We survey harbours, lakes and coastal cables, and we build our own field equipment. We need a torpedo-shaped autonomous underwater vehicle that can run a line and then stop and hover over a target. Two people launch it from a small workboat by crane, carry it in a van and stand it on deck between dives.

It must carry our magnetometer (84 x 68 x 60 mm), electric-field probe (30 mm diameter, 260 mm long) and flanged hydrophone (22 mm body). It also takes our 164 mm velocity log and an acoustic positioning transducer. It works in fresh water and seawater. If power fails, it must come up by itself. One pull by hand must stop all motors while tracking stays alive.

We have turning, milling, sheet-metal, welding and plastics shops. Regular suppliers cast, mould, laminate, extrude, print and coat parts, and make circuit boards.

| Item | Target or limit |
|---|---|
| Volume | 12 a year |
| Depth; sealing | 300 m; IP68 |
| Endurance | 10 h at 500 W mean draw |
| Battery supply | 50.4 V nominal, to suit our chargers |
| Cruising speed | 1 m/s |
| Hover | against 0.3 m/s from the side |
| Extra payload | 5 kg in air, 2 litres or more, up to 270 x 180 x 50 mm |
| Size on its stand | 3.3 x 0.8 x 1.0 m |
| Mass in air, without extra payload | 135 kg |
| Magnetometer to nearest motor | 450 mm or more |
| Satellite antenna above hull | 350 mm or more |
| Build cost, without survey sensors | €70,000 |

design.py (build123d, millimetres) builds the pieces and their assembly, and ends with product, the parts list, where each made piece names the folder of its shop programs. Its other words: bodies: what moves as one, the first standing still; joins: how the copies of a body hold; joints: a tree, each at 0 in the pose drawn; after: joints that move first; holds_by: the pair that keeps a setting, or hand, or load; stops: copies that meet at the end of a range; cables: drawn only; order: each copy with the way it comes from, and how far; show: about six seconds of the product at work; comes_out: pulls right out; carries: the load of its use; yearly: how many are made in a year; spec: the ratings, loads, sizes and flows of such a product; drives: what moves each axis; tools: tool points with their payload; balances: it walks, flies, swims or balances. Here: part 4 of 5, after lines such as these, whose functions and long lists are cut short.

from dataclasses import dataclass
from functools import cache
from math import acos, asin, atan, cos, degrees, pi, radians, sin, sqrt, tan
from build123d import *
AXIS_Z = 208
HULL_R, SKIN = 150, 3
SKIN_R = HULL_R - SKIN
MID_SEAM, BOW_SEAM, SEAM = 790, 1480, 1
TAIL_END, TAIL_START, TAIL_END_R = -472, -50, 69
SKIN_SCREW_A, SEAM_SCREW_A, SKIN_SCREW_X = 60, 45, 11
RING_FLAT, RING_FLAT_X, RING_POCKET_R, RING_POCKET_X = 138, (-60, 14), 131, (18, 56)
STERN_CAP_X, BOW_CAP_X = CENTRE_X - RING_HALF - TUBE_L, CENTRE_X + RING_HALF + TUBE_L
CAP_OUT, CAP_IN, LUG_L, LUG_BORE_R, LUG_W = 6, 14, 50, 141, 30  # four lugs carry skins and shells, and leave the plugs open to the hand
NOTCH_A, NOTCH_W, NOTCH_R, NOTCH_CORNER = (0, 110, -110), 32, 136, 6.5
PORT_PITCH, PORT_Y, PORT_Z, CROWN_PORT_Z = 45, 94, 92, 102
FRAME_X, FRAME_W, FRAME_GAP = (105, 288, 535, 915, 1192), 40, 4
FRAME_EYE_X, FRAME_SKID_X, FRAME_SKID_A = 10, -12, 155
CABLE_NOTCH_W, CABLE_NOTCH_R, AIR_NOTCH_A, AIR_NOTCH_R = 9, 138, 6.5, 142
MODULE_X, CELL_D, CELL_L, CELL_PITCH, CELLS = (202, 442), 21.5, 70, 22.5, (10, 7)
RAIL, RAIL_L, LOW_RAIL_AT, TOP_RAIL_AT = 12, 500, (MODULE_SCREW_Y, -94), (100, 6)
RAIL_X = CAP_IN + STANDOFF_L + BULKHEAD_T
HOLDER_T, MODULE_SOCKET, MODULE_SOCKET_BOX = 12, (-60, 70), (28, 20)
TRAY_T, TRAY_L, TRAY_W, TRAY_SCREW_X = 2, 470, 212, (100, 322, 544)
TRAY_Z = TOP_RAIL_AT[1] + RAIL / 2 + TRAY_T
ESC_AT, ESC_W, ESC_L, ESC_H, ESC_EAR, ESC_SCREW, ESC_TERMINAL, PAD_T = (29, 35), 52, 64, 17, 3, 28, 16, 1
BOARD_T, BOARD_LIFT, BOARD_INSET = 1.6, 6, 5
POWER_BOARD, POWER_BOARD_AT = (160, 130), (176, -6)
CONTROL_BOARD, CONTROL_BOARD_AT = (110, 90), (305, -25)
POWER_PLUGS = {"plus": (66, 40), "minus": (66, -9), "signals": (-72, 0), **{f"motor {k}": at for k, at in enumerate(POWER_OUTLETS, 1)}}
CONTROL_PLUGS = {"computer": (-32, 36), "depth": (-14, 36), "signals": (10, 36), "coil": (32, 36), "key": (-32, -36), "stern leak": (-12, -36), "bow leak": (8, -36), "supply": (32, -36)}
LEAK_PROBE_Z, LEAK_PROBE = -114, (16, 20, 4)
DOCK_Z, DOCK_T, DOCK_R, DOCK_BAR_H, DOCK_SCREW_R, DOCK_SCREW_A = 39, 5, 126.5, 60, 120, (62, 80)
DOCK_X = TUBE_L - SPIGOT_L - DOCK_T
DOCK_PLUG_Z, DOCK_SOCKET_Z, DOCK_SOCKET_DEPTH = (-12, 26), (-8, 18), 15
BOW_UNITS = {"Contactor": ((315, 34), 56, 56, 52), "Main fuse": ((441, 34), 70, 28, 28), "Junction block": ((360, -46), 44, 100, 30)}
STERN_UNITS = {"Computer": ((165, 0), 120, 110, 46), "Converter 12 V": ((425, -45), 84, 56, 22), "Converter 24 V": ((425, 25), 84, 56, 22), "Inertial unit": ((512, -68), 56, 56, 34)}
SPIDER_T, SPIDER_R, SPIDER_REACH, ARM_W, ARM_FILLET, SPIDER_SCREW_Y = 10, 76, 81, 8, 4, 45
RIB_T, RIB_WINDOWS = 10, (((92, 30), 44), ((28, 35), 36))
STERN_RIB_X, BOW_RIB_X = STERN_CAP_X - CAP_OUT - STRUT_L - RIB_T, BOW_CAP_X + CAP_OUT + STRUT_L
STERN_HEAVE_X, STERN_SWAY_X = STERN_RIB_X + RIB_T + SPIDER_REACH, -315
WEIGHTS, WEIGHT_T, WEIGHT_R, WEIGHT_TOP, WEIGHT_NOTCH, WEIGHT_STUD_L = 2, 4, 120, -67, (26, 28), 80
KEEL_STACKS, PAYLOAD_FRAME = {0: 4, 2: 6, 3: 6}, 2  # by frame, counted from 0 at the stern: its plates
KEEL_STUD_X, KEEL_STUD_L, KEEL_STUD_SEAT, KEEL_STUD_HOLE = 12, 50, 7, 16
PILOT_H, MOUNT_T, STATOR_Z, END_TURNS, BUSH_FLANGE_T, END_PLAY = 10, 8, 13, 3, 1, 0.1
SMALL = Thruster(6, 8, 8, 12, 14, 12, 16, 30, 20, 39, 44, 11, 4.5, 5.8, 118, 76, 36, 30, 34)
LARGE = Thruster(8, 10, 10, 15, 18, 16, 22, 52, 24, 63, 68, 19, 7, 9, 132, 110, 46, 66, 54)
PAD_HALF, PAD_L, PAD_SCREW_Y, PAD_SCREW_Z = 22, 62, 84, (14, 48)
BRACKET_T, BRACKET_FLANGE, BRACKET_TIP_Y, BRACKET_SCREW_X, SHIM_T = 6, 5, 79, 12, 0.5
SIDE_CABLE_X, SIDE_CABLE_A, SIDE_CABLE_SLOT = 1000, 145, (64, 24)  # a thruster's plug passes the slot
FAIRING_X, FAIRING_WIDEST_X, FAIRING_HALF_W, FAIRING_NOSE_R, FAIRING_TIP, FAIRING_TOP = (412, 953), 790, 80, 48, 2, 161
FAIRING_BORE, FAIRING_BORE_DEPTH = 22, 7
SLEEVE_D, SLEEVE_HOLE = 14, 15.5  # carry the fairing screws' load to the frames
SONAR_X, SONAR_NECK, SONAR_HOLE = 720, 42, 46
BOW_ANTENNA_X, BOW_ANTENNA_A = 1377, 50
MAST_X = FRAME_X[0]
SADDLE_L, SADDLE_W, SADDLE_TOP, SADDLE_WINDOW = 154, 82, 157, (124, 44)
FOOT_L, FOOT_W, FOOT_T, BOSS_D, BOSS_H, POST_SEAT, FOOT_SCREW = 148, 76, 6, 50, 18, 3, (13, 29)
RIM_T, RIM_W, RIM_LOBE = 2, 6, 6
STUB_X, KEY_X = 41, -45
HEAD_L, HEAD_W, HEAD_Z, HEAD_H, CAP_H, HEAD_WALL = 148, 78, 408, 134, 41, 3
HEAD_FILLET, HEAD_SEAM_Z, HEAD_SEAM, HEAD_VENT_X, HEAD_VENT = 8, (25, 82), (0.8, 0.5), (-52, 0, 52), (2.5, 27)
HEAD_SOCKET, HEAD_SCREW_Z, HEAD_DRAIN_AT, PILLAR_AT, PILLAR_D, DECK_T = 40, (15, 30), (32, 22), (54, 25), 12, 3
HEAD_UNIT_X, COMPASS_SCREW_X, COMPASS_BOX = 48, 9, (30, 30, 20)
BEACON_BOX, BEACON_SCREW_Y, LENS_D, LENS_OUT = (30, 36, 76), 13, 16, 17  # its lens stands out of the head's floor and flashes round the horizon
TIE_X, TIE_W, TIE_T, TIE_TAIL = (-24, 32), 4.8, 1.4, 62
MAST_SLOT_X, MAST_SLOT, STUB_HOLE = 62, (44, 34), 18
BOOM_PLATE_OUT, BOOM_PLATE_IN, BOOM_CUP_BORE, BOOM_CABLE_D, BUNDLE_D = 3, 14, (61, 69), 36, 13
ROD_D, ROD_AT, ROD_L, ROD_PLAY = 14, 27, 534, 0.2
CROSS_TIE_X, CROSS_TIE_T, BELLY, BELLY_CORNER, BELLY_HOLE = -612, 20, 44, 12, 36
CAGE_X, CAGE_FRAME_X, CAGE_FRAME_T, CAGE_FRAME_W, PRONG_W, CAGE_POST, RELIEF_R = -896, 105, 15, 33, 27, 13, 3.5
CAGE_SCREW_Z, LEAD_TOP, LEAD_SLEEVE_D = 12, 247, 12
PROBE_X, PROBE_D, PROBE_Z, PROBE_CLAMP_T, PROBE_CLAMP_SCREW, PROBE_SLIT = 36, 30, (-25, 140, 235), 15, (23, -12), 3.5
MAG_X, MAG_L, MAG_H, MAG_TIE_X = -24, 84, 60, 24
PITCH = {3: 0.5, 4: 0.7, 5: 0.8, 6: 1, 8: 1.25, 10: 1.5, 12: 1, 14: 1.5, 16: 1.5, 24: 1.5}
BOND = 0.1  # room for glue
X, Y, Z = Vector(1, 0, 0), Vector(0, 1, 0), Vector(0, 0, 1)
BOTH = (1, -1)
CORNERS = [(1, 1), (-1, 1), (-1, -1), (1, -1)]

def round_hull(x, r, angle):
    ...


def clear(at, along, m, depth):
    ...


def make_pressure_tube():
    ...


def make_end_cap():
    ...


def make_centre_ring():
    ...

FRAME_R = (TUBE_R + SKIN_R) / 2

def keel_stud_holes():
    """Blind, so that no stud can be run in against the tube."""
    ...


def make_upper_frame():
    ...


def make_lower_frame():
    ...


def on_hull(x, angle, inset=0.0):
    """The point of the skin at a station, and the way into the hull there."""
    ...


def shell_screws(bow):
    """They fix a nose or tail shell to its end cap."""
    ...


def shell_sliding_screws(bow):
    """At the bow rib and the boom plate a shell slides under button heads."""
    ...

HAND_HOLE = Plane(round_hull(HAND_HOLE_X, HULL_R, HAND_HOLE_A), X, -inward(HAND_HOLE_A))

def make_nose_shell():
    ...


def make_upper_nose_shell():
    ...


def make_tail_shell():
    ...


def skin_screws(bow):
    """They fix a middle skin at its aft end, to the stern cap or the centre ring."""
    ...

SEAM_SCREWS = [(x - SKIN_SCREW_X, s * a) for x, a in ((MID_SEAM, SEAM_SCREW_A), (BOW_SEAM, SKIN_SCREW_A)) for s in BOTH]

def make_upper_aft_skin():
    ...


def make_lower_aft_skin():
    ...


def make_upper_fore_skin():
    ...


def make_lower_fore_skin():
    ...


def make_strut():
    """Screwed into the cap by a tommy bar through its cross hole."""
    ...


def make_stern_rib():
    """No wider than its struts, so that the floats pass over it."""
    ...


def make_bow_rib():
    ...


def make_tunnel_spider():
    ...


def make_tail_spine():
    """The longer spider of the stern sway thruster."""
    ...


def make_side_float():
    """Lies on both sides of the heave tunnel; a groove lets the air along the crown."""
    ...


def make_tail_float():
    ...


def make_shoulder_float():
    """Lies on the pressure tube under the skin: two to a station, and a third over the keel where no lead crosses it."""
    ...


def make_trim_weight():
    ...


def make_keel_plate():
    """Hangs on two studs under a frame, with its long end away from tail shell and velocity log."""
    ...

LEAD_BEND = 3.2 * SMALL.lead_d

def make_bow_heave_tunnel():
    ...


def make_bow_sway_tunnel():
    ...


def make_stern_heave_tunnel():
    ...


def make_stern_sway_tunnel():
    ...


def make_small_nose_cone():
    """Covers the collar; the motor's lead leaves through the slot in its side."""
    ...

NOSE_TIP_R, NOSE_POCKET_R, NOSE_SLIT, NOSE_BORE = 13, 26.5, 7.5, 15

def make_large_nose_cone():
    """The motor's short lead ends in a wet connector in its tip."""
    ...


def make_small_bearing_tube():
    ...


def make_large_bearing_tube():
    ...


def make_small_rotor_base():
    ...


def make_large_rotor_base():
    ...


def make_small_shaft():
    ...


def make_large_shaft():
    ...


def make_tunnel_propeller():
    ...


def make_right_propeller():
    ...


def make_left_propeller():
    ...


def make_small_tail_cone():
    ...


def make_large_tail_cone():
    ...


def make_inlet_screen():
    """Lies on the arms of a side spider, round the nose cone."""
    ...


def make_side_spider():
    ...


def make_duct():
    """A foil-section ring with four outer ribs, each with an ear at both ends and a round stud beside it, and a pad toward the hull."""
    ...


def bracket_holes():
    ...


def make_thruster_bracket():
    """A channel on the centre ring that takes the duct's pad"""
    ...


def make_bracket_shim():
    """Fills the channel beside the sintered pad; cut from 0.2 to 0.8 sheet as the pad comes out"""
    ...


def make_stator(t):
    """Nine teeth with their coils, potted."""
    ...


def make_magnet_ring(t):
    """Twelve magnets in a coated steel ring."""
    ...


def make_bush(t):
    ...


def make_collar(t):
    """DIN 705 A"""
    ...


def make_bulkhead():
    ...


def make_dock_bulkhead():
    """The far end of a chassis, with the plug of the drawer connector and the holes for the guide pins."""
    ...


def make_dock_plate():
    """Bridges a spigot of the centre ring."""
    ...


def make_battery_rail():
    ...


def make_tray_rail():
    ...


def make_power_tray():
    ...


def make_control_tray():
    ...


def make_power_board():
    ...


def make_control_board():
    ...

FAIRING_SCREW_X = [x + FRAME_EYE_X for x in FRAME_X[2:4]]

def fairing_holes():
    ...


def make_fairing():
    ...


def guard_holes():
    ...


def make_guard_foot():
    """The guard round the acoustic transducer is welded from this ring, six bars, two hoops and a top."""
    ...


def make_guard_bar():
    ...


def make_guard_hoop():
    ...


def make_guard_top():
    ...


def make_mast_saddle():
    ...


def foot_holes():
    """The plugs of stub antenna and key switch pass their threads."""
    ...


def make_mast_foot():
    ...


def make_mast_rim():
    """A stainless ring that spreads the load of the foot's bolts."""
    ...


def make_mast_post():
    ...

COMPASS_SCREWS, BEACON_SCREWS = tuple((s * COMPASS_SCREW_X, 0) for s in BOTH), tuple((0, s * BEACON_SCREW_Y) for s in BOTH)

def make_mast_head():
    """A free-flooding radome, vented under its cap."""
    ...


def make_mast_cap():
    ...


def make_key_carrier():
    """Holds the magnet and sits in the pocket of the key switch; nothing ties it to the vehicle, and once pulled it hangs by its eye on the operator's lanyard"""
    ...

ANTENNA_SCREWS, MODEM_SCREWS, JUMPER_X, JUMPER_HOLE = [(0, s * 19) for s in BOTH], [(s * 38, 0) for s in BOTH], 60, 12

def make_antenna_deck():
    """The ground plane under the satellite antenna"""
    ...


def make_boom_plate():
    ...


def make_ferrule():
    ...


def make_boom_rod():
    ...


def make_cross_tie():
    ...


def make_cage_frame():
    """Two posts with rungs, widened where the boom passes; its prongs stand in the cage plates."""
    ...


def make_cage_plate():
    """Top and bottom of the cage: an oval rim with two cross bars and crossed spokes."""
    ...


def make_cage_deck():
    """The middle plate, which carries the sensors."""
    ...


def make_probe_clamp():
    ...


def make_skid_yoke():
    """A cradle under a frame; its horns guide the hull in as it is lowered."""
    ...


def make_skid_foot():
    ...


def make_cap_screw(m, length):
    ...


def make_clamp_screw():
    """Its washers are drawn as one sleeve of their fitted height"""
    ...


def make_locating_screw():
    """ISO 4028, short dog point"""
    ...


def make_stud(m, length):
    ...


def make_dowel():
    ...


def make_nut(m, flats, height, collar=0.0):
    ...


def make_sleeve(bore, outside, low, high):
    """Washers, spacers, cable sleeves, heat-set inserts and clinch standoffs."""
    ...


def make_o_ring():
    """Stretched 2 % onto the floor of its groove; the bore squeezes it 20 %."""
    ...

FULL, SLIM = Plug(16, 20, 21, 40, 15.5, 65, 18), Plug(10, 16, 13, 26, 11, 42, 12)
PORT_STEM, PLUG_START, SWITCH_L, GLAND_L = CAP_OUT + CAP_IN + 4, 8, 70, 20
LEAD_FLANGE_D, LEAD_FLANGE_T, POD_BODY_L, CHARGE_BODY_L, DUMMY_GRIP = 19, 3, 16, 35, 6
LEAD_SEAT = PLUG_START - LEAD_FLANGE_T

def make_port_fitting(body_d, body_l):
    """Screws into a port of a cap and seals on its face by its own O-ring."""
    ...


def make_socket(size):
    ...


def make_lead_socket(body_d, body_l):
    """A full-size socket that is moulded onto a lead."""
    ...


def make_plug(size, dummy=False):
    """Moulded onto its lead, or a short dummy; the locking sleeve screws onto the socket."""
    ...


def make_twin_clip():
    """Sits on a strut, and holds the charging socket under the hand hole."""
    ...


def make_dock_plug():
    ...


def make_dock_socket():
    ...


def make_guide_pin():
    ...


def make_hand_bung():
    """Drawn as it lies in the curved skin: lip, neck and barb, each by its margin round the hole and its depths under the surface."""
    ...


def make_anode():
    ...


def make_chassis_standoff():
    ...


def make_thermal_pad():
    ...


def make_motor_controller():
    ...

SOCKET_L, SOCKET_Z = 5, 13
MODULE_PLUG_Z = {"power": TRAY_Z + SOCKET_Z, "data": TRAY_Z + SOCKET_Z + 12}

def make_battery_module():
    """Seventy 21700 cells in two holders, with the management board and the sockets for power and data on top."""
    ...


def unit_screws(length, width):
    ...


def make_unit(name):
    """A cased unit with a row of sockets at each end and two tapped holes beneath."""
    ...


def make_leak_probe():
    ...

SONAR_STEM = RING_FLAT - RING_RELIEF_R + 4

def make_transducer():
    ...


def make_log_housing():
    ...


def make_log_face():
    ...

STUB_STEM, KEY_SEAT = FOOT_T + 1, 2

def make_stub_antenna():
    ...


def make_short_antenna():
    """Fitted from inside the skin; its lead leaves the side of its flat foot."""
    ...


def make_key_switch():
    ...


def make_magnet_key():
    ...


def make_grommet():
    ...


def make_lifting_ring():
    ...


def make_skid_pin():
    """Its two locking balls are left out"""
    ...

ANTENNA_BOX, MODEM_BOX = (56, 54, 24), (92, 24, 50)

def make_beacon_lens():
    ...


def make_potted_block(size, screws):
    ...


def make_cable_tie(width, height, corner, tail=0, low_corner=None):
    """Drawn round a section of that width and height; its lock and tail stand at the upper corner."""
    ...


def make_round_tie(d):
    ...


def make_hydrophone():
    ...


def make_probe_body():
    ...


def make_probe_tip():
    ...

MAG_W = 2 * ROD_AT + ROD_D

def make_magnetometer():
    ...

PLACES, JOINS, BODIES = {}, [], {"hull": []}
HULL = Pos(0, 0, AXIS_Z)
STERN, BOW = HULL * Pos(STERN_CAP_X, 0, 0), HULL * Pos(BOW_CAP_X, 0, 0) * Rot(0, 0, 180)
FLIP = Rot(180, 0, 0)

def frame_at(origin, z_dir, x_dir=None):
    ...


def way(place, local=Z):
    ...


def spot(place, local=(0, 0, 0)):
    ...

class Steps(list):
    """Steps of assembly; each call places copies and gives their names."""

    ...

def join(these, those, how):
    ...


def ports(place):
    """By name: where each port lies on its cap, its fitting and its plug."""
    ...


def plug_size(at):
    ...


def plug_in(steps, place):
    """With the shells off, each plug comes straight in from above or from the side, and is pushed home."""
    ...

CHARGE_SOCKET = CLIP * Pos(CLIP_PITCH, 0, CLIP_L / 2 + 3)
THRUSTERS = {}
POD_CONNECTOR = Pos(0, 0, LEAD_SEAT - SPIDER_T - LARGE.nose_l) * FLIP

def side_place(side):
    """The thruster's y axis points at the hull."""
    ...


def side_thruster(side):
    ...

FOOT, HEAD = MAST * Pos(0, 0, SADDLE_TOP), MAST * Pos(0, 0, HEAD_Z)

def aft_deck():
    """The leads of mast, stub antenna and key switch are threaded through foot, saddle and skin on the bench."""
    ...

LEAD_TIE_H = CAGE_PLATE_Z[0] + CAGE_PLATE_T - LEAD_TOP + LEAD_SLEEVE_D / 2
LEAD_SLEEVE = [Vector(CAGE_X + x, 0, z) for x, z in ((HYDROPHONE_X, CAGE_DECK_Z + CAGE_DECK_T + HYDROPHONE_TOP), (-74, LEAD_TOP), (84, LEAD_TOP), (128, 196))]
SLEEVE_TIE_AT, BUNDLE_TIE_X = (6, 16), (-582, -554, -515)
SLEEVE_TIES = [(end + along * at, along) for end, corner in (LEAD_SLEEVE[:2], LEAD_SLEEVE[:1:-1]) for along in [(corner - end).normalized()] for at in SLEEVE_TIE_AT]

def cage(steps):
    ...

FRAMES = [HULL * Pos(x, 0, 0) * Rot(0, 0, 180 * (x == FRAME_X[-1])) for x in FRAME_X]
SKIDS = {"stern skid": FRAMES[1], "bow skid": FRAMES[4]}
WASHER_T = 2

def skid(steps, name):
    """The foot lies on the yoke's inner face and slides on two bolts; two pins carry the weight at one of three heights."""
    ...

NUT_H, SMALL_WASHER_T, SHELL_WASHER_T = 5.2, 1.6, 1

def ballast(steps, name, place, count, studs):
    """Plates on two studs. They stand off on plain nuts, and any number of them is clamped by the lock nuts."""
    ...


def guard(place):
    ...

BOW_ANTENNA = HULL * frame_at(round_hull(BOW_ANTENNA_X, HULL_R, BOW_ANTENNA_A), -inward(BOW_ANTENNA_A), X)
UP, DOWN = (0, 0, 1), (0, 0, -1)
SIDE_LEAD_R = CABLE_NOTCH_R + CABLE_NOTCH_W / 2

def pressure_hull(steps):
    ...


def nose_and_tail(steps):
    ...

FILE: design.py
def skins(steps):
    """Every lead is laid and plugged in before the shells shut the caps away. The side thrusters' leads go through the lower fore skin before it is raised, and plug onto the pods."""
    fore = Steps()
    fore.put("Upper fore skin", HULL)
    fore.put("Short antenna", BOW_ANTENNA, way(BOW_ANTENNA, -Z), 90)
    fore.put("Antenna nut", BOW_ANTENNA, travel=90)
    steps.group("fore deck", fore, UP, 180)
    steps.group("aft deck", aft_deck(), UP, 180)
    steps.screws("Cap screw M6x30", FOOT, foot_holes()[0][:4], RIM_T, 60)
    steps.put("Lower fore skin", HULL * FLIP, travel=180)
    steps.put("Lower aft skin", HULL * FLIP, travel=180)
    plug_in(steps, STERN)
    plug_in(steps, BOW)
    steps.put("Pod plug", [side_place(side) * POD_CONNECTOR for side in BOTH], travel=30)
    for half, nose, side in ((HULL, "Upper nose shell", "upper"), (HULL * FLIP, "Nose shell", "lower")):
        steps.put(nose, half, travel=180)
        tail = Steps()
        shell = tail.put("Tail shell", half)
        for name in ("Tail float", "Side float"):
            join(tail.put(name, half, way(half, -Z), 180), shell, "glue")
        steps.group(f"{side} tail", tail, way(half), 180)
        steps.screws("Sunk screw M4x10", half, [h for bow in (True, False) for h in skin_screws(bow) + shell_screws(bow)])
        steps.screws("Button screw M4x10", half, [clear(*on_hull(x, a), 4, SKIN) for x, a in SEAM_SCREWS] + shell_sliding_screws(True))
        steps.screws("Washer M4", half, shell_sliding_screws(False))
        steps.screws("Button screw M4x10", half, shell_sliding_screws(False), SHELL_WASHER_T)
    join(steps.put("Hand hole bung", HULL, tuple(HAND_HOLE.z_dir), 30), ["Upper nose shell-1"], "snap")


def vehicle():
    steps = Steps()
    pressure_hull(steps)
    nose_and_tail(steps)
    cage(steps)
    for side in BOTH:
        place = side_place(side)
        steps.put("Thruster bracket", place, (0, side, 0))
        steps.screws("Sunk screw M5x12", place, bracket_holes()[0])
        steps.group("port thruster" if side > 0 else "starboard thruster", side_thruster(side), (0, side, 0), 60)
        steps.put("Bracket shim", place * frame_at((PAD_HALF, BRACKET_TIP_Y, 0), X, Z), way(place), 80)
        steps.screws("Cap screw M5x12", place, bracket_holes()[1], travel=150)
    skins(steps)
    steps.put("Fairing", HULL, travel=80)
    steps.put("Spacer sleeve", [HULL * Pos(x, 0, SKIN_R) for x in FAIRING_SCREW_X])
    steps.screws("Washer M10", HULL, fairing_holes()[:2])
    steps.screws("Button screw M10x20", HULL, fairing_holes()[:2], WASHER_T)
    seat = HULL * Pos(SONAR_X, 0, FAIRING_TOP)
    steps.group("guard", guard(seat), UP, 60)
    steps.screws("Cap screw M3x10", seat, guard_holes()[0], travel=100)
    steps.put("Lifting ring", [FRAMES[k] * Pos(FRAME_EYE_X, 0, SKIN_R) * Rot(0, 0, turn) for k, turn in ((1, 45), (4, -20))])
    for k, count in KEEL_STACKS.items():
        steps.screws("Keel stud", FRAMES[k], keel_stud_holes(), KEEL_STUD_L - KEEL_STUD_SEAT)
        ballast(steps, "Keel plate", FRAMES[k] * frame_at((0, 0, -SKIN_R), -Z, -X if k == PAYLOAD_FRAME else X), count, [(s * KEEL_STUD_X, 0) for s in BOTH])
    for name in SKIDS:
        skid(steps, name)
    return steps


ORDER = vehicle()


# ---------------------------------------------------------------- cables

BEND = 3.5  # in diameters
# Where each lead passes the drawer connectors: y and z about the hull axis
DOCK_PINS = {
    "first battery": (46, 27), "second battery": (34, 27), "24 V": (20, 27), "12 V": (-18, 27), "velocity log": (0, 27), "transducer": (0, 50),
    "battery data": (22, 50), "sway feed": (46, 50), "heave feed": (-36, 50), "signals": (-12, 50), "coil": (34, 50), "leak": (-24, 50), "antenna": (11, 50),
}


def cable(d, corners, finish="black rubber", hanging=0):
    """Straight runs between corners, given about the hull axis, with an arc at each; the first few, which hang free, are as wide as their runs allow."""
    points = [Vector(c) + Z * AXIS_Z for c in corners]
    points = [p for p, last in zip(points, [None, *points]) if last is None or (p - last).length > 0.01]
    ways = [(b - a).normalized() for a, b in zip(points, points[1:])]
    through = [(points[0], ways[0])]
    for n, (corner, come, go) in enumerate(zip(points[1:], ways, ways[1:])):
        turn = radians(come.get_angle(go))
        if turn > 0.01:
            room = 0.48 * min((corner - points[n]).length, (corner - points[n + 2]).length) / tan(turn / 2)
            r = max(BEND * d, room if n < hanging else 0)
            start, toward, steps = corner - come * r * tan(turn / 2), (go - come * come.dot(go)).normalized(), 1 + int(turn / 0.8)
            through += [(start + come * r * sin(a) + toward * r * (1 - cos(a)), come * cos(a) + toward * sin(a)) for a in (turn * k / steps for k in range(steps + 1))]
        else:
            through.append((corner, come))
    through.append((points[-1], ways[-1]))
    return {"d": d, "finish": finish, "through": [["hull", [round(v, 3) for v in p], [round(v, 4) for v in w]] for p, w in through]}


def lead_end(place, point, direction, stub=0.0):
    """Where a lead is plugged in, the way it leaves, and how far it stays straight at least."""
    return Vector(spot(place, point)) - Z * AXIS_Z, Vector(way(place, direction)), stub


def port(place, name):
    return lead_end(place, (PORT_STEM - CAP_OUT, *ports(place)[name][0]), X, 20)


def wet_port(place, name):
    """The tip of the plug in that port."""
    at = ports(place)[name][0]
    return lead_end(place, (-CAP_OUT - plug_size(at).neck - plug_size(at).length, *at), -X)[0]


def socket(name, side, y):
    (x, middle), length, _, _ = {**BOW_UNITS, **STERN_UNITS}[name]
    return lead_end(BOW if name in BOW_UNITS else STERN, (x + side * (length / 2 + SOCKET_L), middle + y, TRAY_Z + SOCKET_Z), X * side)


def plug(place, name):
    at, plugs = (POWER_BOARD_AT, POWER_PLUGS) if place is BOW else (CONTROL_BOARD_AT, CONTROL_PLUGS)
    return lead_end(place, Vector(*at, TRAY_Z + BOARD_LIFT + BOARD_T) + plugs[name], Z, 34)


def terminal(place, k, phases):
    sy, sz = CORNERS[k]
    return lead_end(place, (CAP_IN + PAD_T + ESC_H, sy * (ESC_AT[0] + (ESC_TERMINAL if phases else -ESC_TERMINAL)), sz * ESC_AT[1]), X)


def module_socket(place, k, kind, side=1):
    return lead_end(place, (MODULE_X[k] + MODULE_SOCKET[0] + side * MODULE_SOCKET_BOX[0] / 2, MODULE_SOCKET[1], MODULE_PLUG_Z[kind]), X * side)


def dock_pin(place, name, in_ring=False):
    y, z = DOCK_PINS[name]
    x = DOCK_X + DOCK_T + DOCK_SOCKET_Z[1] if in_ring else RAIL_X + RAIL_L + DOCK_PLUG_Z[0]
    return lead_end(place, (x, -y if place is BOW else y, z), X if in_ring else -X)


def leak_probe(place):
    return lead_end(place, (RAIL_X + LEAK_PROBE[2] / 2, 0, LEAK_PROBE_Z + LEAK_PROBE[1] / 2), Z, 40)


def leak_link(place):
    """Along the bilge, from the probe at the cap's end to the one at the far end."""
    return cable(2.5, [lead_end(place, (x, 0, LEAK_PROBE_Z + 7.5), X)[0] for x in (RAIL_X + LEAK_PROBE[2], RAIL_X + RAIL_L - LEAK_PROBE[2])], GREY)


def stem(side):
    return lead_end(HULL, (SONAR_X, 0, side * (RING_FLAT - SONAR_STEM)), -Z * side)


def run(d, first, last, lane=None, finish="black rubber"):
    """A dry lead: out of its socket, over to its lane (y, z), along the hull, and into the other socket; without a lane it turns straight back."""
    a, b = (p + out * max(stub, BEND * d + 1) for p, out, stub in (first, last))
    if lane is None:
        return cable(d, [first[0], a, (a.X, b.Y, b.Z), last[0]], finish)
    turns = []
    for p, other in ((a, b), (b, a)):
        lead = sqrt(max(0, (2 * BEND * d + 1) ** 2 - (p.Y - lane[0]) ** 2 - (p.Z - lane[1]) ** 2))
        turns.append(Vector(p.X + (lead if other.X > p.X else -lead), *lane))
    return cable(d, [first[0], a, *turns, b, last[0]], finish)


def link(d, first, last, finish="black rubber"):
    """Between two sockets that face each other."""
    reach = abs(last[0].X - first[0].X) / 4
    return cable(d, [first[0], first[0] + first[1] * reach, last[0] + last[1] * reach, last[0]], finish)


def strap(first, last, finish="red rubber"):
    """A straight link of 10 square millimetres."""
    return cable(7, [first[0], Vector(last[0].X, first[0].Y, first[0].Z)], finish)


def junction(side, y):
    """A socket of the junction block, by its place across the tray."""
    return socket("Junction block", side, y - BOW_UNITS["Junction block"][0][1])


def hairpin(d, first, last, x, over=(), finish="black rubber"):
    """Between two sockets of the bow tray that face the same way: it turns back at x, by way of the places (y, z) that it arches over."""
    turn = lead_end(BOW, (x, 0, 0), X)[0].X
    arch = [lead_end(BOW, (x, y, z), X)[0] for y, z in over]
    return cable(d, [first[0], (turn, first[0].Y, first[0].Z), *arch, (turn, last[0].Y, last[0].Z), last[0]], finish)


def sonar_lead(side, pin):
    start, end = stem(side)[0], dock_pin(STERN, pin, True)[0]
    return cable(4, [start, (start.X, end.Y, end.Z), end], BLUE)


# Jackets: a battery lead holds 2 x 4 square millimetres (25 A fuse in its module), a surge feed and the charging lead 2 x 2.5 (15 A), a tunnel feed 2 x 1 (7.5 A).
BATTERY_D, SURGE_D, TUNNEL_D = 9, 8, 6
ORANGE, GREY, BLUE = "orange rubber", "grey rubber", "blue rubber"
SUPPLY_LEADS = [
    run(BATTERY_D, module_socket(STERN, 0, "power"), dock_pin(STERN, "second battery"), (54, 42), ORANGE),
    link(BATTERY_D, module_socket(STERN, 1, "power"), dock_pin(STERN, "first battery"), ORANGE),
    *(link(d, dock_pin(BOW, pin), junction(1, y), ORANGE) for d, pin, y in ((BATTERY_D, "first battery", -70), (BATTERY_D, "second battery", -56), (4, "24 V", -43))),
    run(4, dock_pin(BOW, "12 V"), junction(1, -32), (15, 36), ORANGE),
    run(BATTERY_D, module_socket(BOW, 0, "power"), junction(-1, -36), (-21, 81), ORANGE),
    hairpin(BATTERY_D, module_socket(BOW, 1, "power"), junction(1, -84), 440, ((30, 78), (-44, 78)), ORANGE),
    hairpin(7, junction(1, -16), socket("Main fuse", 1, 0), 526, finish="red rubber"),
    strap(socket("Main fuse", -1, 0), socket("Contactor", 1, 0)),
    strap(socket("Contactor", -1, 0), plug(BOW, "plus")),
    strap(junction(-1, -15), plug(BOW, "minus"), "black rubber"),
    run(SURGE_D, port(BOW, "charge"), junction(-1, -58), (24, 42), ORANGE),
    run(5, port(BOW, "switch"), junction(-1, -80), (78, 30), ORANGE),
    link(4, dock_pin(STERN, "12 V"), socket("Converter 12 V", 1, 19), ORANGE),
    link(4, dock_pin(STERN, "24 V"), socket("Converter 24 V", 1, -5), ORANGE),
    run(3, socket("Converter 12 V", -1, -15), plug(STERN, "supply"), (-45, 48), "red rubber"),
    run(4, socket("Converter 12 V", -1, 0), socket("Computer", 1, -45), (-42, 30), "red rubber"),
    run(4, socket("Converter 24 V", -1, 10), socket("Computer", 1, 45), (39, 27), "red rubber"),
]
MOTOR_FEEDS = [
    run(TUNNEL_D, plug(BOW, "motor 1"), dock_pin(BOW, "sway feed"), (45, 60)),
    run(TUNNEL_D, dock_pin(STERN, "sway feed"), terminal(STERN, 0, False), (27, 66)),
    run(SURGE_D, plug(BOW, "motor 2"), terminal(BOW, 1, False), (-15, 84)),
    run(TUNNEL_D, plug(BOW, "motor 3"), terminal(BOW, 2, False), (15, 39)),
    run(SURGE_D, plug(BOW, "motor 4"), terminal(BOW, 3, False), (-60, 54)),
    run(TUNNEL_D, plug(BOW, "motor 5"), terminal(BOW, 0, False), (-51, 39)),
    run(TUNNEL_D, plug(BOW, "motor 6"), dock_pin(BOW, "heave feed"), (-63, 51)),
    run(TUNNEL_D, dock_pin(STERN, "heave feed"), terminal(STERN, 1, False), (-15, 63)),
]
CONTROLLERS = {"stern sway": (STERN, 0), "stern heave": (STERN, 1), "bow sway": (BOW, 0), "port surge": (BOW, 1), "bow heave": (BOW, 2), "starboard surge": (BOW, 3)}
PHASES = [run(THRUSTERS[name][1].lead_d, terminal(place, k, True), port(place, name)) for name, (place, k) in CONTROLLERS.items()]
CONTROL_LEADS = [
    run(4, plug(STERN, "signals"), dock_pin(STERN, "signals"), (0, 42), GREY),
    run(4, dock_pin(BOW, "signals"), plug(BOW, "signals"), (-3, 48), GREY),
    run(3, plug(STERN, "coil"), dock_pin(STERN, "coil"), (21, 45), GREY),
    run(3, dock_pin(BOW, "coil"), socket("Contactor", 1, -18), (-9, 36), GREY),
    run(3, plug(STERN, "key"), port(STERN, "key"), (-48, 63), GREY),
    run(3, plug(STERN, "depth"), port(STERN, "depth"), (15, 57), GREY),
    run(2.5, plug(STERN, "stern leak"), leak_probe(STERN), (-84, 18), GREY),
    run(2.5, plug(STERN, "bow leak"), dock_pin(STERN, "leak"), (-36, 45), GREY),
    run(2.5, dock_pin(BOW, "leak"), leak_probe(BOW), (-9, 57), GREY),
    leak_link(STERN),
    leak_link(BOW),
]
COMPUTER_LEADS = [
    run(3, socket("Computer", 1, 10), plug(STERN, "computer"), (24, 48), BLUE),
    run(3, socket("Computer", 1, -38), socket("Inertial unit", -1, -18), (-66, 51), BLUE),
    run(4, socket("Computer", 1, -5), dock_pin(STERN, "velocity log"), (-6, 27), BLUE),
    run(4, socket("Computer", 1, 3), dock_pin(STERN, "transducer"), (6, 39), BLUE),
    run(3, socket("Computer", 1, 20), dock_pin(STERN, "antenna"), (15, 39), BLUE),
    run(3, dock_pin(BOW, "antenna"), port(BOW, "antenna"), (3, 84), BLUE),
    run(4, socket("Computer", -1, -15), port(STERN, "mast"), (-36, 69), BLUE),
    run(3, socket("Computer", -1, 15), port(STERN, "antenna"), (36, 75), BLUE),
    run(4, socket("Computer", -1, 48), port(STERN, "payload"), (57, 12), BLUE),
    run(4, socket("Computer", -1, -35), port(STERN, "probe"), (-54, 18), BLUE),
    run(4, socket("Computer", -1, -45), port(STERN, "magnetometer"), (-57, 6), BLUE),
    run(4, socket("Computer", -1, 38), port(STERN, "hydrophone"), (60, 45), BLUE),
]
BATTERY_DATA = [
    run(3, socket("Computer", -1, 0), module_socket(STERN, 0, "data", -1), (57, 21), BLUE),
    *(link(3, module_socket(place, 0, "data"), module_socket(place, 1, "data", -1), BLUE) for place in (STERN, BOW)),
    run(3, module_socket(STERN, 1, "data"), dock_pin(STERN, "battery data"), (57, 36), BLUE),
    run(3, module_socket(BOW, 1, "data"), dock_pin(BOW, "battery data"), (-51, 39), BLUE),
]
# Nothing moves in the centre ring, so its leads run straight from connector to connector.
RING_JACKETS = {"first battery": BATTERY_D, "second battery": BATTERY_D, "24 V": 4, "12 V": 4, "sway feed": TUNNEL_D, "heave feed": TUNNEL_D, "signals": 4, "coil": 3, "leak": 2.5, "antenna": 3, "battery data": 3}
RING_LEADS = [*(link(d, dock_pin(STERN, pin, True), dock_pin(BOW, pin, True)) for pin, d in RING_JACKETS.items()), sonar_lead(-1, "velocity log"), sonar_lead(1, "transducer")]


def into(place, name, straight):
    """The last run of a wet lead, along the axis of its plug."""
    tip = wet_port(place, name)
    return [tip - Vector(way(place, X)) * straight, tip]


def motor_lead(name, own, onward):
    """From the stator down through the spider, by corners of the thruster's own, then on through the hull."""
    place, t, _ = THRUSTERS[name]
    start = [lead_end(place, (0, y, z), Z)[0] for y, z in [(t.lead_r, STATOR_Z - END_TURNS), *own]]
    return cable(t.lead_d, start + onward)


def tunnel_lead(name, out, onward):
    return motor_lead(name, [(y, -SPIDER_T - LEAD_BEND) for y in (SMALL.lead_r, out)], onward)


def pod_lead(name):
    """From the stator to the connector in the tip of the nose cone."""
    end = POD_CONNECTOR.position.Z + POD_BODY_L - LEAD_SEAT
    return motor_lead(name, [(LARGE.lead_r, -21), (0, end + 10), (0, end)], [])


def side_lead(name, side):
    """From the pod's plug in under the belly, round to its notch in the last frame, and through the cap's."""
    slot, notch, r = side * SIDE_CABLE_A, side * NOTCH_A[1], SIDE_LEAD_R
    pod = [lead_end(side_place(side) * POD_CONNECTOR, (0, 0, FULL.length + z), Z)[0] for z in (0, 20)]
    belly = [round_hull(SIDE_CABLE_X - 42, HULL_R + 20, slot - side * 5), round_hull(SIDE_CABLE_X + 18, r, slot)]
    round_up = [round_hull(SIDE_CABLE_X + 45 + 26 * k, r, slot + (notch - slot) * k / 4) for k in range(5)]
    forward = [round_hull(FRAME_X[-1] + FRAME_W, r, notch), round_hull(BOW_SEAM, r, notch), round_hull(wet_port(BOW, name).X + 25, r - 5, notch)]
    return cable(LARGE.lead_d, [*pod, *belly, *round_up, *forward, *into(BOW, name, 25)])


def charging_lead():
    """From its penetrator under a strut, and up in a bight that pays out as the socket is drawn through the hand hole."""
    y, z = PORT_PITCH, -PORT_Z
    gland, end = BOW_CAP_X + CAP_OUT + GLAND_L, lead_end(CHARGE_SOCKET, (0, 0, LEAD_SEAT - CHARGE_BODY_L), Z)[0]
    return cable(SURGE_D, [(gland, y, z), (gland + 25, y, z), (1545, 92, z), (1600, 92, z + 4), (end.X + 30, 120, -20), end + X * 30, end], ORANGE)


CHANNEL_Z, WINDOW_Y, WINDOW_Z = 69, *RIB_WINDOWS[1][0]


def past_heave_tunnel(name, y, z):
    """From a place in a window of the stern rib, round the tunnel to its plug."""
    tip = wet_port(STERN, name)
    return [(STERN_RIB_X - 14, y, z), (STERN_RIB_X + 16, y, z), (STERN_HEAVE_X - 25, tip.Y, (tip.Z + z) / 2), (STERN_HEAVE_X + 20, tip.Y, tip.Z), tip]


MOTOR_LEADS = [
    *(pod_lead(name) for name in ("port surge", "starboard surge")),
    side_lead("port surge", 1),
    side_lead("starboard surge", -1),
    tunnel_lead("bow heave", 86, into(BOW, "bow heave", 14)),
    tunnel_lead("bow sway", 90, into(BOW, "bow sway", 162)),
    tunnel_lead("stern heave", 85, [(STERN_HEAVE_X, -85, PORT_PITCH), *into(STERN, "stern heave", 12)]),
    tunnel_lead("stern sway", 74, [(STERN_SWAY_X + 45, 19.4, CHANNEL_Z), *past_heave_tunnel("stern sway", WINDOW_Y, WINDOW_Z)]),
]

SADDLE_LANE = (HULL_R + SADDLE_TOP) / 2


def deck_lead(d, start, name):
    """Aft under the skin, through the cap's upper notch and round to its plug."""
    turn = into(STERN, name, BEND * d + 0.5)
    over = round_hull(turn[0].X, FRAME_R - 2, turn[0].Y / 3)
    return cable(d, [*start, (SKIN_SCREW_X, *start[-1][1:]), over, *turn])


def saddle_run(y):
    return [(MAST_SLOT_X + 16, y, SADDLE_LANE), (MAST_SLOT_X - 8, y, FRAME_R + 1)]


MODEM_Z = HEAD_Z + HEAD_H - MODEM_BOX[2] / 2
ANTENNA_Z = HEAD_Z + HEAD_H + DECK_T + ANTENNA_BOX[2] / 2
STEM_END_Z, AIR_NOTCH = SADDLE_TOP + FOOT_T - STUB_STEM, round_hull(0, (AIR_NOTCH_R + SKIN_R) / 2, AIR_NOTCH_A)
ANTENNA_LEAD_R = FRAME_R + 1.5
DECK_LEADS = [
    deck_lead(5, [(MAST_X + 5, -8, MODEM_Z - MODEM_BOX[2] / 2), (MAST_X + 5, -8, SADDLE_LANE), *saddle_run(-8)], "mast"),
    deck_lead(3, [(MAST_X + STUB_X, 0, STEM_END_Z), (MAST_X + STUB_X, 0, AIR_NOTCH.Z), *((MAST_X + x, AIR_NOTCH.Y, AIR_NOTCH.Z) for x in (26, -26)), (MAST_SLOT_X - 8, 8, FRAME_R + 1)], "antenna"),
    deck_lead(3, [(MAST_X + KEY_X, 0, STEM_END_Z), (MAST_X + KEY_X, 0, FRAME_R + 1)], "key"),
    cable(3, [(MAST_X + ANTENNA_BOX[0] / 2, 0, ANTENNA_Z), (MAST_X + JUMPER_X, 0, ANTENNA_Z), (MAST_X + JUMPER_X, 0, MODEM_Z), (MAST_X + MODEM_BOX[0] / 2, 0, MODEM_Z)]),
    cable(3, [(MAST_X + HEAD_UNIT_X - 8, 0, z) for z in (HEAD_Z + HEAD_WALL + COMPASS_BOX[2], MODEM_Z - MODEM_BOX[2] / 2)]),
    cable(3, [*(round_hull(BOW_ANTENNA_X + x, ANTENNA_LEAD_R, a) for x, a in ((0, BOW_ANTENNA_A - 4), (0, 37), (6, 24), (22, 10), (48, 0))), (wet_port(BOW, "antenna").X + 11, 0, ANTENNA_LEAD_R), *into(BOW, "antenna", 11)]),
]


def payload_lead(d, start, name, bundle, lane_y, window):
    """Along the boom in a bundle, under the stern sway tunnel and through the stern rib; bundle and window are places (y, z)."""
    boom = [(x, *bundle) for x in (CROSS_TIE_X - 22, *BUNDLE_TIE_X, TAIL_END + 32 + bundle[1])]
    tail = [(STERN_SWAY_X + x, lane_y, -CHANNEL_Z) for x in (bundle[1] - 52, 40)]
    return cable(d, [*start, *boom, *tail, *past_heave_tunnel(name, *window)], hanging=len(start))


PAYLOAD_LEADS = [
    cable(LEAD_SLEEVE_D, [LEAD_SLEEVE[0], *(at for at, _ in SLEEVE_TIES[:2]), *LEAD_SLEEVE[1:3], *(at for at, _ in SLEEVE_TIES[:1:-1]), LEAD_SLEEVE[3]], "#e6dc2a rubber", 4),
    payload_lead(6, [LEAD_SLEEVE[-1], (-750, 0, 175), (-750, 0, 120), (-762, 0, 52), (-700, 3, 36)], "hydrophone", (3, 0), 16, (WINDOW_Y, -WINDOW_Z)),
    payload_lead(5, [(CAGE_X + PROBE_X, 0, PROBE_Z[0]), (CAGE_X + PROBE_X, 0, -66), (-770, 0, -58), (-725, -2.5, -28), (-680, -2.5, 2.7)], "probe", (-2.5, 2.7), -20, (-WINDOW_Y - 3, 6 - WINDOW_Z)),
    payload_lead(5, [(CAGE_X + MAG_X + MAG_L / 2, -10, -80), (-775, -10, -80), (-748, -8, -116), (-705, -6, -120), (-666, -6, -85), (-672, -3, -14)], "magnetometer", (-2.5, -2.7), -9, (3 - WINDOW_Y, -6 - WINDOW_Z)),
]
ALLOY, PLATE, A4, POM, STEEL = "aluminium 6061-T6", "aluminium 5052-H32", "stainless steel 316", "acetal (POM)", "stainless steel"
LOG = "Doppler velocity log 600 kHz 24 V 4 W, bolted and dowelled, 20 stem with face seal"
PROBE = "electric field and conductivity probe 30 x 260, 24 V"
BEACON = "potted radio and flash recovery beacon with its own cell and pressure switch, and a clear lens"


def made(folder, material, finish, **more):
    return {"folder": folder, "material": material, "finish": finish, **more}


def bought(name, finish, grams, **more):
    return {"bought": name, "finish": finish, "grams": grams, **more}


def standard(name):
    return {"bought": name, "material": A4, "finish": STEEL}


def cable_sleeve(size, grams):
    return bought(f"neoprene cable sleeve {size}", "black rubber", grams, material="rubber CR")


def thread(male, m, start, end):
    return {"male": male, "d": m, "pitch": PITCH[m], "from": list(start), "to": list(end)}


def planned(holes):
    return [thread(False, h["tap"], h["at"], h["at"] + h["along"] * h["tap_depth"]) for h in holes if "tap" in h]


def port_fitting(name, grams, size=None):
    body = [thread(True, size.thread, (0, 0, size.neck + PLUG_START), (0, 0, size.neck + size.socket_l))] if size else []
    return bought(f"{name}, M14 x 1.5 with face seal", STEEL, grams, material=A4, threads=[thread(True, 14, (0, 0, 0), (0, 0, -PORT_STEM)), *body])


def lead_socket(name, grams):
    return bought(f"{name}, moulded onto its lead", "black rubber", grams, material="rubber CR", threads=[thread(True, FULL.thread, (0, 0, PLUG_START), (0, 0, FULL.socket_l))])


def subsea_plug(name, size):
    return bought(f"{name}, with locking sleeve", "black plastic", 24 if size is FULL else 8, threads=[thread(False, size.thread, (0, 0, PLUG_START), (0, 0, size.socket_l))])


def blind_threads(places):
    return [thread(False, 4, (x, y, 0), (x, y, 9)) for x, y in places]


def unit_threads(name):
    return [thread(False, 4, (x, y, 0), (x, y, 10)) for x, y in unit_screws(*{**BOW_UNITS, **STERN_UNITS}[name][1:3])]


# Rated and peak torque in N m, and top rpm, of the two motors; they drive their propellers directly, and in water the torque is the limit:
# a tunnel gives 31 N at 1900 rpm and 43 N at peak, a side duct 75 N at 2050 rpm and 100 N at peak. The skids stay ashore; hull, ducts, mast and cage
# then drag about 60 N at the cruising speed of 1 m/s, which takes 260 W at the shafts, and 85 N at 1.2 m/s.
# All tunnels and ducts are screened at both ends; what the screens cost in thrust is not in these figures.
# The operator puts the magnet key on at launch, and takes it away before anyone handles the vehicle.
RATING = {SMALL: (0.5, 0.7, 3500), LARGE: (1.5, 2, 3000)}
SURGE, HEAVE, SWAY = ("port surge", "starboard surge"), ("bow heave", "stern heave"), ("bow sway", "stern sway")

if __name__ == "__main__":
    assembly = Compound(children=[
        *[p * make_pressure_tube() for p in PLACES["Pressure tube"]],  # Pressure tube
        *[p * make_centre_ring() for p in PLACES["Centre ring"]],  # Centre ring
        *[p * make_end_cap() for p in PLACES["End cap"]],  # End cap
        *[p * make_upper_frame() for p in PLACES["Upper frame"]],  # Upper frame
        *[p * make_lower_frame() for p in PLACES["Lower frame"]],  # Lower frame
        *[p * make_upper_aft_skin() for p in PLACES["Upper aft skin"]],  # Upper aft skin
        *[p * make_lower_aft_skin() for p in PLACES["Lower aft skin"]],  # Lower aft skin
        *[p * make_upper_fore_skin() for p in PLACES["Upper fore skin"]],  # Upper fore skin
        *[p * make_lower_fore_skin() for p in PLACES["Lower fore skin"]],  # Lower fore skin
        *[p * make_nose_shell() for p in PLACES["Nose shell"]],  # Nose shell
        *[p * make_upper_nose_shell() for p in PLACES["Upper nose shell"]],  # Upper nose shell
        *[p * make_tail_shell() for p in PLACES["Tail shell"]],  # Tail shell
        *[p * make_side_float() for p in PLACES["Side float"]],  # Side float
        *[p * make_tail_float() for p in PLACES["Tail float"]],  # Tail float
        *[p * make_shoulder_float() for p in PLACES["Shoulder float"]],  # Shoulder float
        *[p * make_trim_weight() for p in PLACES["Trim weight"]],  # Trim weight
        *[p * make_keel_plate() for p in PLACES["Keel plate"]],  # Keel plate
        *[p * make_strut() for p in PLACES["Strut"]],  # Strut
        *[p * make_stern_rib() for p in PLACES["Stern rib"]],  # Stern rib
        *[p * make_bow_rib() for p in PLACES["Bow rib"]],  # Bow rib
        *[p * make_tunnel_spider() for p in PLACES["Tunnel spider"]],  # Tunnel spider
        *[p * make_tail_spine() for p in PLACES["Tail spine"]],  # Tail spine
        *[p * make_bow_heave_tunnel() for p in PLACES["Bow heave tunnel"]],  # Bow heave tunnel
        *[p * make_bow_sway_tunnel() for p in PLACES["Bow sway tunnel"]],  # Bow sway tunnel

        *[p * make_stern_heave_tunnel() for p in PLACES["Stern heave tunnel"]],  # Stern heave tunnel
        *[p * make_stern_sway_tunnel() for p in PLACES["Stern sway tunnel"]],  # Stern sway tunnel
        *[p * make_small_bearing_tube() for p in PLACES["Small bearing tube"]],  # Small bearing tube
        *[p * make_small_rotor_base() for p in PLACES["Small rotor base"]],  # Small rotor base
        *[p * make_small_shaft() for p in PLACES["Small shaft"]],  # Small shaft
        *[p * make_large_bearing_tube() for p in PLACES["Large bearing tube"]],  # Large bearing tube
        *[p * make_large_rotor_base() for p in PLACES["Large rotor base"]],  # Large rotor base
        *[p * make_large_shaft() for p in PLACES["Large shaft"]],  # Large shaft
        *[p * make_small_nose_cone() for p in PLACES["Small nose cone"]],  # Small nose cone
        *[p * make_large_nose_cone() for p in PLACES["Large nose cone"]],  # Large nose cone
        *[p * make_small_tail_cone() for p in PLACES["Small tail cone"]],  # Small tail cone
        *[p * make_large_tail_cone() for p in PLACES["Large tail cone"]],  # Large tail cone
        *[p * make_tunnel_propeller() for p in PLACES["Tunnel propeller"]],  # Tunnel propeller
        *[p * make_right_propeller() for p in PLACES["Right propeller"]],  # Right propeller
        *[p * make_left_propeller() for p in PLACES["Left propeller"]],  # Left propeller
        *[p * make_side_spider() for p in PLACES["Side spider"]],  # Side spider
        *[p * make_duct() for p in PLACES["Duct"]],  # Duct
        *[p * make_inlet_screen() for p in PLACES["Inlet screen"]],  # Inlet screen
        *[p * make_thruster_bracket() for p in PLACES["Thruster bracket"]],  # Thruster bracket
        *[p * make_bracket_shim() for p in PLACES["Bracket shim"]],  # Bracket shim
        *[p * make_bulkhead() for p in PLACES["Bulkhead"]],  # Bulkhead
        *[p * make_dock_bulkhead() for p in PLACES["Dock bulkhead"]],  # Dock bulkhead
        *[p * make_dock_plate() for p in PLACES["Dock plate"]],  # Dock plate
        *[p * make_battery_rail() for p in PLACES["Battery rail"]],  # Battery rail
        *[p * make_tray_rail() for p in PLACES["Tray rail"]],  # Tray rail
        *[p * make_power_tray() for p in PLACES["Power tray"]],  # Power tray
        *[p * make_control_tray() for p in PLACES["Control tray"]],  # Control tray
        *[p * make_power_board() for p in PLACES["Power board"]],  # Power board
        *[p * make_control_board() for p in PLACES["Control board"]],  # Control board
        *[p * make_fairing() for p in PLACES["Fairing"]],  # Fairing
        *[p * make_guard_foot() for p in PLACES["Guard foot"]],  # Guard foot
        *[p * make_guard_bar() for p in PLACES["Guard bar"]],  # Guard bar
        *[p * make_guard_hoop() for p in PLACES["Guard hoop"]],  # Guard hoop
        *[p * make_guard_top() for p in PLACES["Guard top"]],  # Guard top
        *[p * make_mast_saddle() for p in PLACES["Mast saddle"]],  # Mast saddle
        *[p * make_mast_foot() for p in PLACES["Mast foot"]],  # Mast foot
        *[p * make_mast_rim() for p in PLACES["Mast rim"]],  # Mast rim
        *[p * make_mast_post() for p in PLACES["Mast post"]],  # Mast post
        *[p * make_mast_head() for p in PLACES["Mast head"]],  # Mast head
        *[p * make_mast_cap() for p in PLACES["Mast cap"]],  # Mast cap
        *[p * make_antenna_deck() for p in PLACES["Antenna deck"]],  # Antenna deck
        *[p * make_key_carrier() for p in PLACES["Key carrier"]],  # Key carrier
        *[p * make_boom_plate() for p in PLACES["Boom plate"]],  # Boom plate
        *[p * make_ferrule() for p in PLACES["Ferrule"]],  # Ferrule
        *[p * make_boom_rod() for p in PLACES["Boom rod"]],  # Boom rod
        *[p * make_cross_tie() for p in PLACES["Cross tie"]],  # Cross tie
        *[p * make_cage_frame() for p in PLACES["Cage frame"]],  # Cage frame
        *[p * make_cage_plate() for p in PLACES["Cage plate"]],  # Cage plate
        *[p * make_cage_deck() for p in PLACES["Cage deck"]],  # Cage deck
        *[p * make_probe_clamp() for p in PLACES["Probe clamp"]],  # Probe clamp
        *[p * make_skid_yoke() for p in PLACES["Skid yoke"]],  # Skid yoke
        *[p * make_skid_foot() for p in PLACES["Skid foot"]],  # Skid foot
        *[p * make_stator(SMALL) for p in PLACES["Small stator"]],  # Small stator
        *[p * make_magnet_ring(SMALL) for p in PLACES["Small magnet ring"]],  # Small magnet ring
        *[p * make_stator(LARGE) for p in PLACES["Large stator"]],  # Large stator
        *[p * make_magnet_ring(LARGE) for p in PLACES["Large magnet ring"]],  # Large magnet ring
        *[p * make_bush(SMALL) for p in PLACES["Small bush"]],  # Small bush
        *[p * make_bush(LARGE) for p in PLACES["Large bush"]],  # Large bush
        *[p * make_collar(SMALL) for p in PLACES["Small collar"]],  # Small collar
        *[p * make_collar(LARGE) for p in PLACES["Large collar"]],  # Large collar
        *[p * make_o_ring() for p in PLACES["O-ring"]],  # O-ring
        *[p * make_socket(FULL) for p in PLACES["Connector"]],  # Connector
        *[p * make_socket(FULL) for p in PLACES["Sensor socket"]],  # Sensor socket
        *[p * make_lead_socket(FULL.body_d, CHARGE_BODY_L) for p in PLACES["Charging socket"]],  # Charging socket
        *[p * make_port_fitting(14, GLAND_L) for p in PLACES["Charging penetrator"]],  # Charging penetrator
        *[p * make_twin_clip() for p in PLACES["Twin clip"]],  # Twin clip
        *[p * make_lead_socket(NOSE_BORE + 0.3, POD_BODY_L) for p in PLACES["Pod connector"]],  # Pod connector
        *[p * make_plug(FULL) for p in PLACES["Pod plug"]],  # Pod plug
        *[p * make_socket(SLIM) for p in PLACES["Coax socket"]],  # Coax socket
        *[p * make_socket(SLIM) for p in PLACES["Mast socket"]],  # Mast socket
        *[p * make_socket(SLIM) for p in PLACES["Key socket"]],  # Key socket
        *[p * make_plug(FULL) for p in PLACES["Motor plug"]],  # Motor plug
        *[p * make_plug(FULL) for p in PLACES["Sensor plug"]],  # Sensor plug
        *[p * make_plug(FULL, dummy=True) for p in PLACES["Sensor dummy plug"]],  # Sensor dummy plug
        *[p * make_plug(FULL, dummy=True) for p in PLACES["Charging dummy plug"]],  # Charging dummy plug
        *[p * make_plug(SLIM) for p in PLACES["Coax plug"]],  # Coax plug
        *[p * make_plug(SLIM) for p in PLACES["Mast plug"]],  # Mast plug
        *[p * make_plug(SLIM) for p in PLACES["Key plug"]],  # Key plug
        *[p * make_port_fitting(18, SWITCH_L) for p in PLACES["Power switch"]],  # Power switch
        *[p * make_port_fitting(16, 14) for p in PLACES["Depth sensor"]],  # Depth sensor
        *[p * make_port_fitting(15, 45) for p in PLACES["Vacuum port"]],  # Vacuum port
        *[p * make_port_fitting(17, 22) for p in PLACES["Relief valve"]],  # Relief valve
        *[p * make_port_fitting(14, 8) for p in PLACES["Blanking plug"]],  # Blanking plug
        *[p * make_anode() for p in PLACES["Anode"]],  # Anode
        *[p * make_thermal_pad() for p in PLACES["Thermal pad"]],  # Thermal pad
        *[p * make_motor_controller() for p in PLACES["Motor controller"]],  # Motor controller
        *[p * make_chassis_standoff() for p in PLACES["Chassis standoff"]],  # Chassis standoff
        *[p * make_battery_module() for p in PLACES["Battery module"]],  # Battery module
        *[p * make_unit("Contactor") for p in PLACES["Contactor"]],  # Contactor
        *[p * make_unit("Main fuse") for p in PLACES["Main fuse"]],  # Main fuse
        *[p * make_unit("Junction block") for p in PLACES["Junction block"]],  # Junction block
        *[p * make_unit("Computer") for p in PLACES["Computer"]],  # Computer
        *[p * make_unit("Converter 12 V") for p in PLACES["Converter 12 V"]],  # Converter 12 V
        *[p * make_unit("Converter 24 V") for p in PLACES["Converter 24 V"]],  # Converter 24 V
        *[p * make_unit("Inertial unit") for p in PLACES["Inertial unit"]],  # Inertial unit
        *[p * make_leak_probe() for p in PLACES["Leak probe"]],  # Leak probe
        *[p * make_dock_plug() for p in PLACES["Dock plug"]],  # Dock plug
        *[p * make_dock_socket() for p in PLACES["Dock socket"]],  # Dock socket
        *[p * make_guide_pin() for p in PLACES["Guide pin"]],  # Guide pin
        *[p * make_transducer() for p in PLACES["Transducer"]],  # Transducer
        *[p * make_log_housing() for p in PLACES["Log housing"]],  # Log housing
        *[p * make_log_face() for p in PLACES["Log face"]],  # Log face
        *[p * make_stub_antenna() for p in PLACES["Stub antenna"]],  # Stub antenna
        *[p * make_short_antenna() for p in PLACES["Short antenna"]],  # Short antenna
        *[p * make_key_switch() for p in PLACES["Key switch"]],  # Key switch
        *[p * make_lifting_ring() for p in PLACES["Lifting ring"]],  # Lifting ring
        *[p * make_potted_block(ANTENNA_BOX, tuple(ANTENNA_SCREWS)) for p in PLACES["Satellite antenna"]],  # Satellite antenna
        *[p * make_potted_block(MODEM_BOX, tuple(MODEM_SCREWS)) for p in PLACES["Radio modem"]],  # Radio modem
        *[p * make_potted_block(COMPASS_BOX, COMPASS_SCREWS) for p in PLACES["Compass"]],  # Compass
        *[p * make_potted_block(BEACON_BOX, BEACON_SCREWS) for p in PLACES["Recovery beacon"]],  # Recovery beacon
        *[p * make_beacon_lens() for p in PLACES["Beacon lens"]],  # Beacon lens
        *[p * make_cable_tie(HEAD_W, HEAD_H + CAP_H, 1, TIE_TAIL, HEAD_FILLET) for p in PLACES["Tailed mast tie"]],  # Tailed mast tie
        *[p * make_cable_tie(HEAD_W, HEAD_H + CAP_H, 1, 0, HEAD_FILLET) for p in PLACES["Mast tie"]],  # Mast tie
        *[p * make_cable_tie(MAG_W, MAG_H + ROD_D, ROD_D / 2) for p in PLACES["Sensor tie"]],  # Sensor tie
        *[p * make_cable_tie(LEAD_SLEEVE_D + 1, LEAD_TIE_H, 0.4) for p in PLACES["Lead tie"]],  # Lead tie
        *[p * make_round_tie(LEAD_SLEEVE_D) for p in PLACES["Bundle tie"]],  # Bundle tie
        *[p * make_skid_pin() for p in PLACES["Skid pin"]],  # Skid pin
        *[p * make_sleeve(SMALL.lead_d, SMALL.sleeve_d - BOND, 1 - SPIDER_T, MOUNT_T) for p in PLACES["Small lead sleeve"]],  # Small lead sleeve
        *[p * make_sleeve(LARGE.lead_d, LARGE.sleeve_d - BOND, -SPIDER_T - 0.5, MOUNT_T) for p in PLACES["Large lead sleeve"]],  # Large lead sleeve
        *[p * make_sleeve(LARGE.lead_d, CABLE_NOTCH_W - BOND, -FRAME_W / 2, FRAME_W / 2) for p in PLACES["Frame sleeve"]],  # Frame sleeve
        *[p * make_sleeve(BUNDLE_D, BOOM_CABLE_D + 0.4, -BOOM_PLATE_OUT, BOOM_PLATE_IN) for p in PLACES["Boom sleeve"]],  # Boom sleeve
        *[p * make_hand_bung() for p in PLACES["Hand hole bung"]],  # Hand hole bung
        *[p * make_hydrophone() for p in PLACES["Hydrophone"]],  # Hydrophone
        *[p * make_probe_body() for p in PLACES["Probe body"]],  # Probe body
        *[p * make_probe_tip() for p in PLACES["Probe tip"]],  # Probe tip
        *[p * make_magnetometer() for p in PLACES["Magnetometer"]],  # Magnetometer
        *[p * make_sleeve(10.5, SLEEVE_D, 0, FAIRING_TOP - FAIRING_BORE_DEPTH - SKIN_R) for p in PLACES["Spacer sleeve"]],  # Spacer sleeve
        *[p * make_grommet() for p in PLACES["Grommet"]],  # Grommet
        *[p * make_magnet_key() for p in PLACES["Magnet key"]],  # Magnet key
        *[p * make_sleeve(3, 4.2, 0, TRAY_T + BOARD_LIFT) for p in PLACES["Board standoff"]],  # Board standoff
        *[p * make_sleeve(4, 5, -8, 0) for p in PLACES["Insert M4"]],  # Insert M4
        *[p * make_sleeve(5, 6, -8, 0) for p in PLACES["Insert M5"]],  # Insert M5
        *[p * make_dowel() for p in PLACES["Dowel"]],  # Dowel
        *[p * make_stud(6, WEIGHT_STUD_L) for p in PLACES["Weight stud"]],  # Weight stud
        *[p * make_stud(6, KEEL_STUD_L) for p in PLACES["Keel stud"]],  # Keel stud
        *[p * make_locating_screw() for p in PLACES["Locating screw"]],  # Locating screw
        *[p * make_clamp_screw() for p in PLACES["Clamp screw"]],  # Clamp screw
        *[p * make_sleeve(4.3, 12, 0, SHELL_WASHER_T) for p in PLACES["Washer M4"]],  # Washer M4
        *[p * make_sleeve(6.4, 12, 0, SMALL_WASHER_T) for p in PLACES["Washer M6"]],  # Washer M6
        *[p * make_sleeve(10.5, 20, 0, WASHER_T) for p in PLACES["Washer M10"]],  # Washer M10
        *[p * make_nut(6, 10, NUT_H) for p in PLACES["Nut M6"]],  # Nut M6
        *[p * make_nut(6, 10, NUT_H, 1.8) for p in PLACES["Lock nut M6"]],  # Lock nut M6
        *[p * make_nut(10, 16, 8.4, 3) for p in PLACES["Lock nut M10"]],  # Lock nut M10
        *[p * make_nut(12, 16, 4) for p in PLACES["Antenna nut"]],  # Antenna nut
        *[p * make_cap_screw(3, 6) for p in PLACES["Cap screw M3x6"]],  # Cap screw M3x6
        *[p * make_cap_screw(3, 10) for p in PLACES["Cap screw M3x10"]],  # Cap screw M3x10
        *[p * make_cap_screw(3, 16) for p in PLACES["Cap screw M3x16"]],  # Cap screw M3x16
        *[p * make_cap_screw(3, 22) for p in PLACES["Cap screw M3x22"]],  # Cap screw M3x22
        *[p * make_cap_screw(4, 8) for p in PLACES["Cap screw M4x8"]],  # Cap screw M4x8
        *[p * make_cap_screw(4, 10) for p in PLACES["Cap screw M4x10"]],  # Cap screw M4x10
        *[p * make_cap_screw(4, 12) for p in PLACES["Cap screw M4x12"]],  # Cap screw M4x12
        *[p * make_cap_screw(4, 16) for p in PLACES["Cap screw M4x16"]],  # Cap screw M4x16
        *[p * make_cap_screw(4, 22) for p in PLACES["Cap screw M4x22"]],  # Cap screw M4x22
        *[p * make_cap_screw(4, 25) for p in PLACES["Cap screw M4x25"]],  # Cap screw M4x25
        *[p * make_cap_screw(5, 12) for p in PLACES["Cap screw M5x12"]],  # Cap screw M5x12
        *[p * make_cap_screw(5, 20) for p in PLACES["Cap screw M5x20"]],  # Cap screw M5x20
        *[p * make_cap_screw(5, 50) for p in PLACES["Cap screw M5x50"]],  # Cap screw M5x50
        *[p * make_cap_screw(6, 20) for p in PLACES["Cap screw M6x20"]],  # Cap screw M6x20
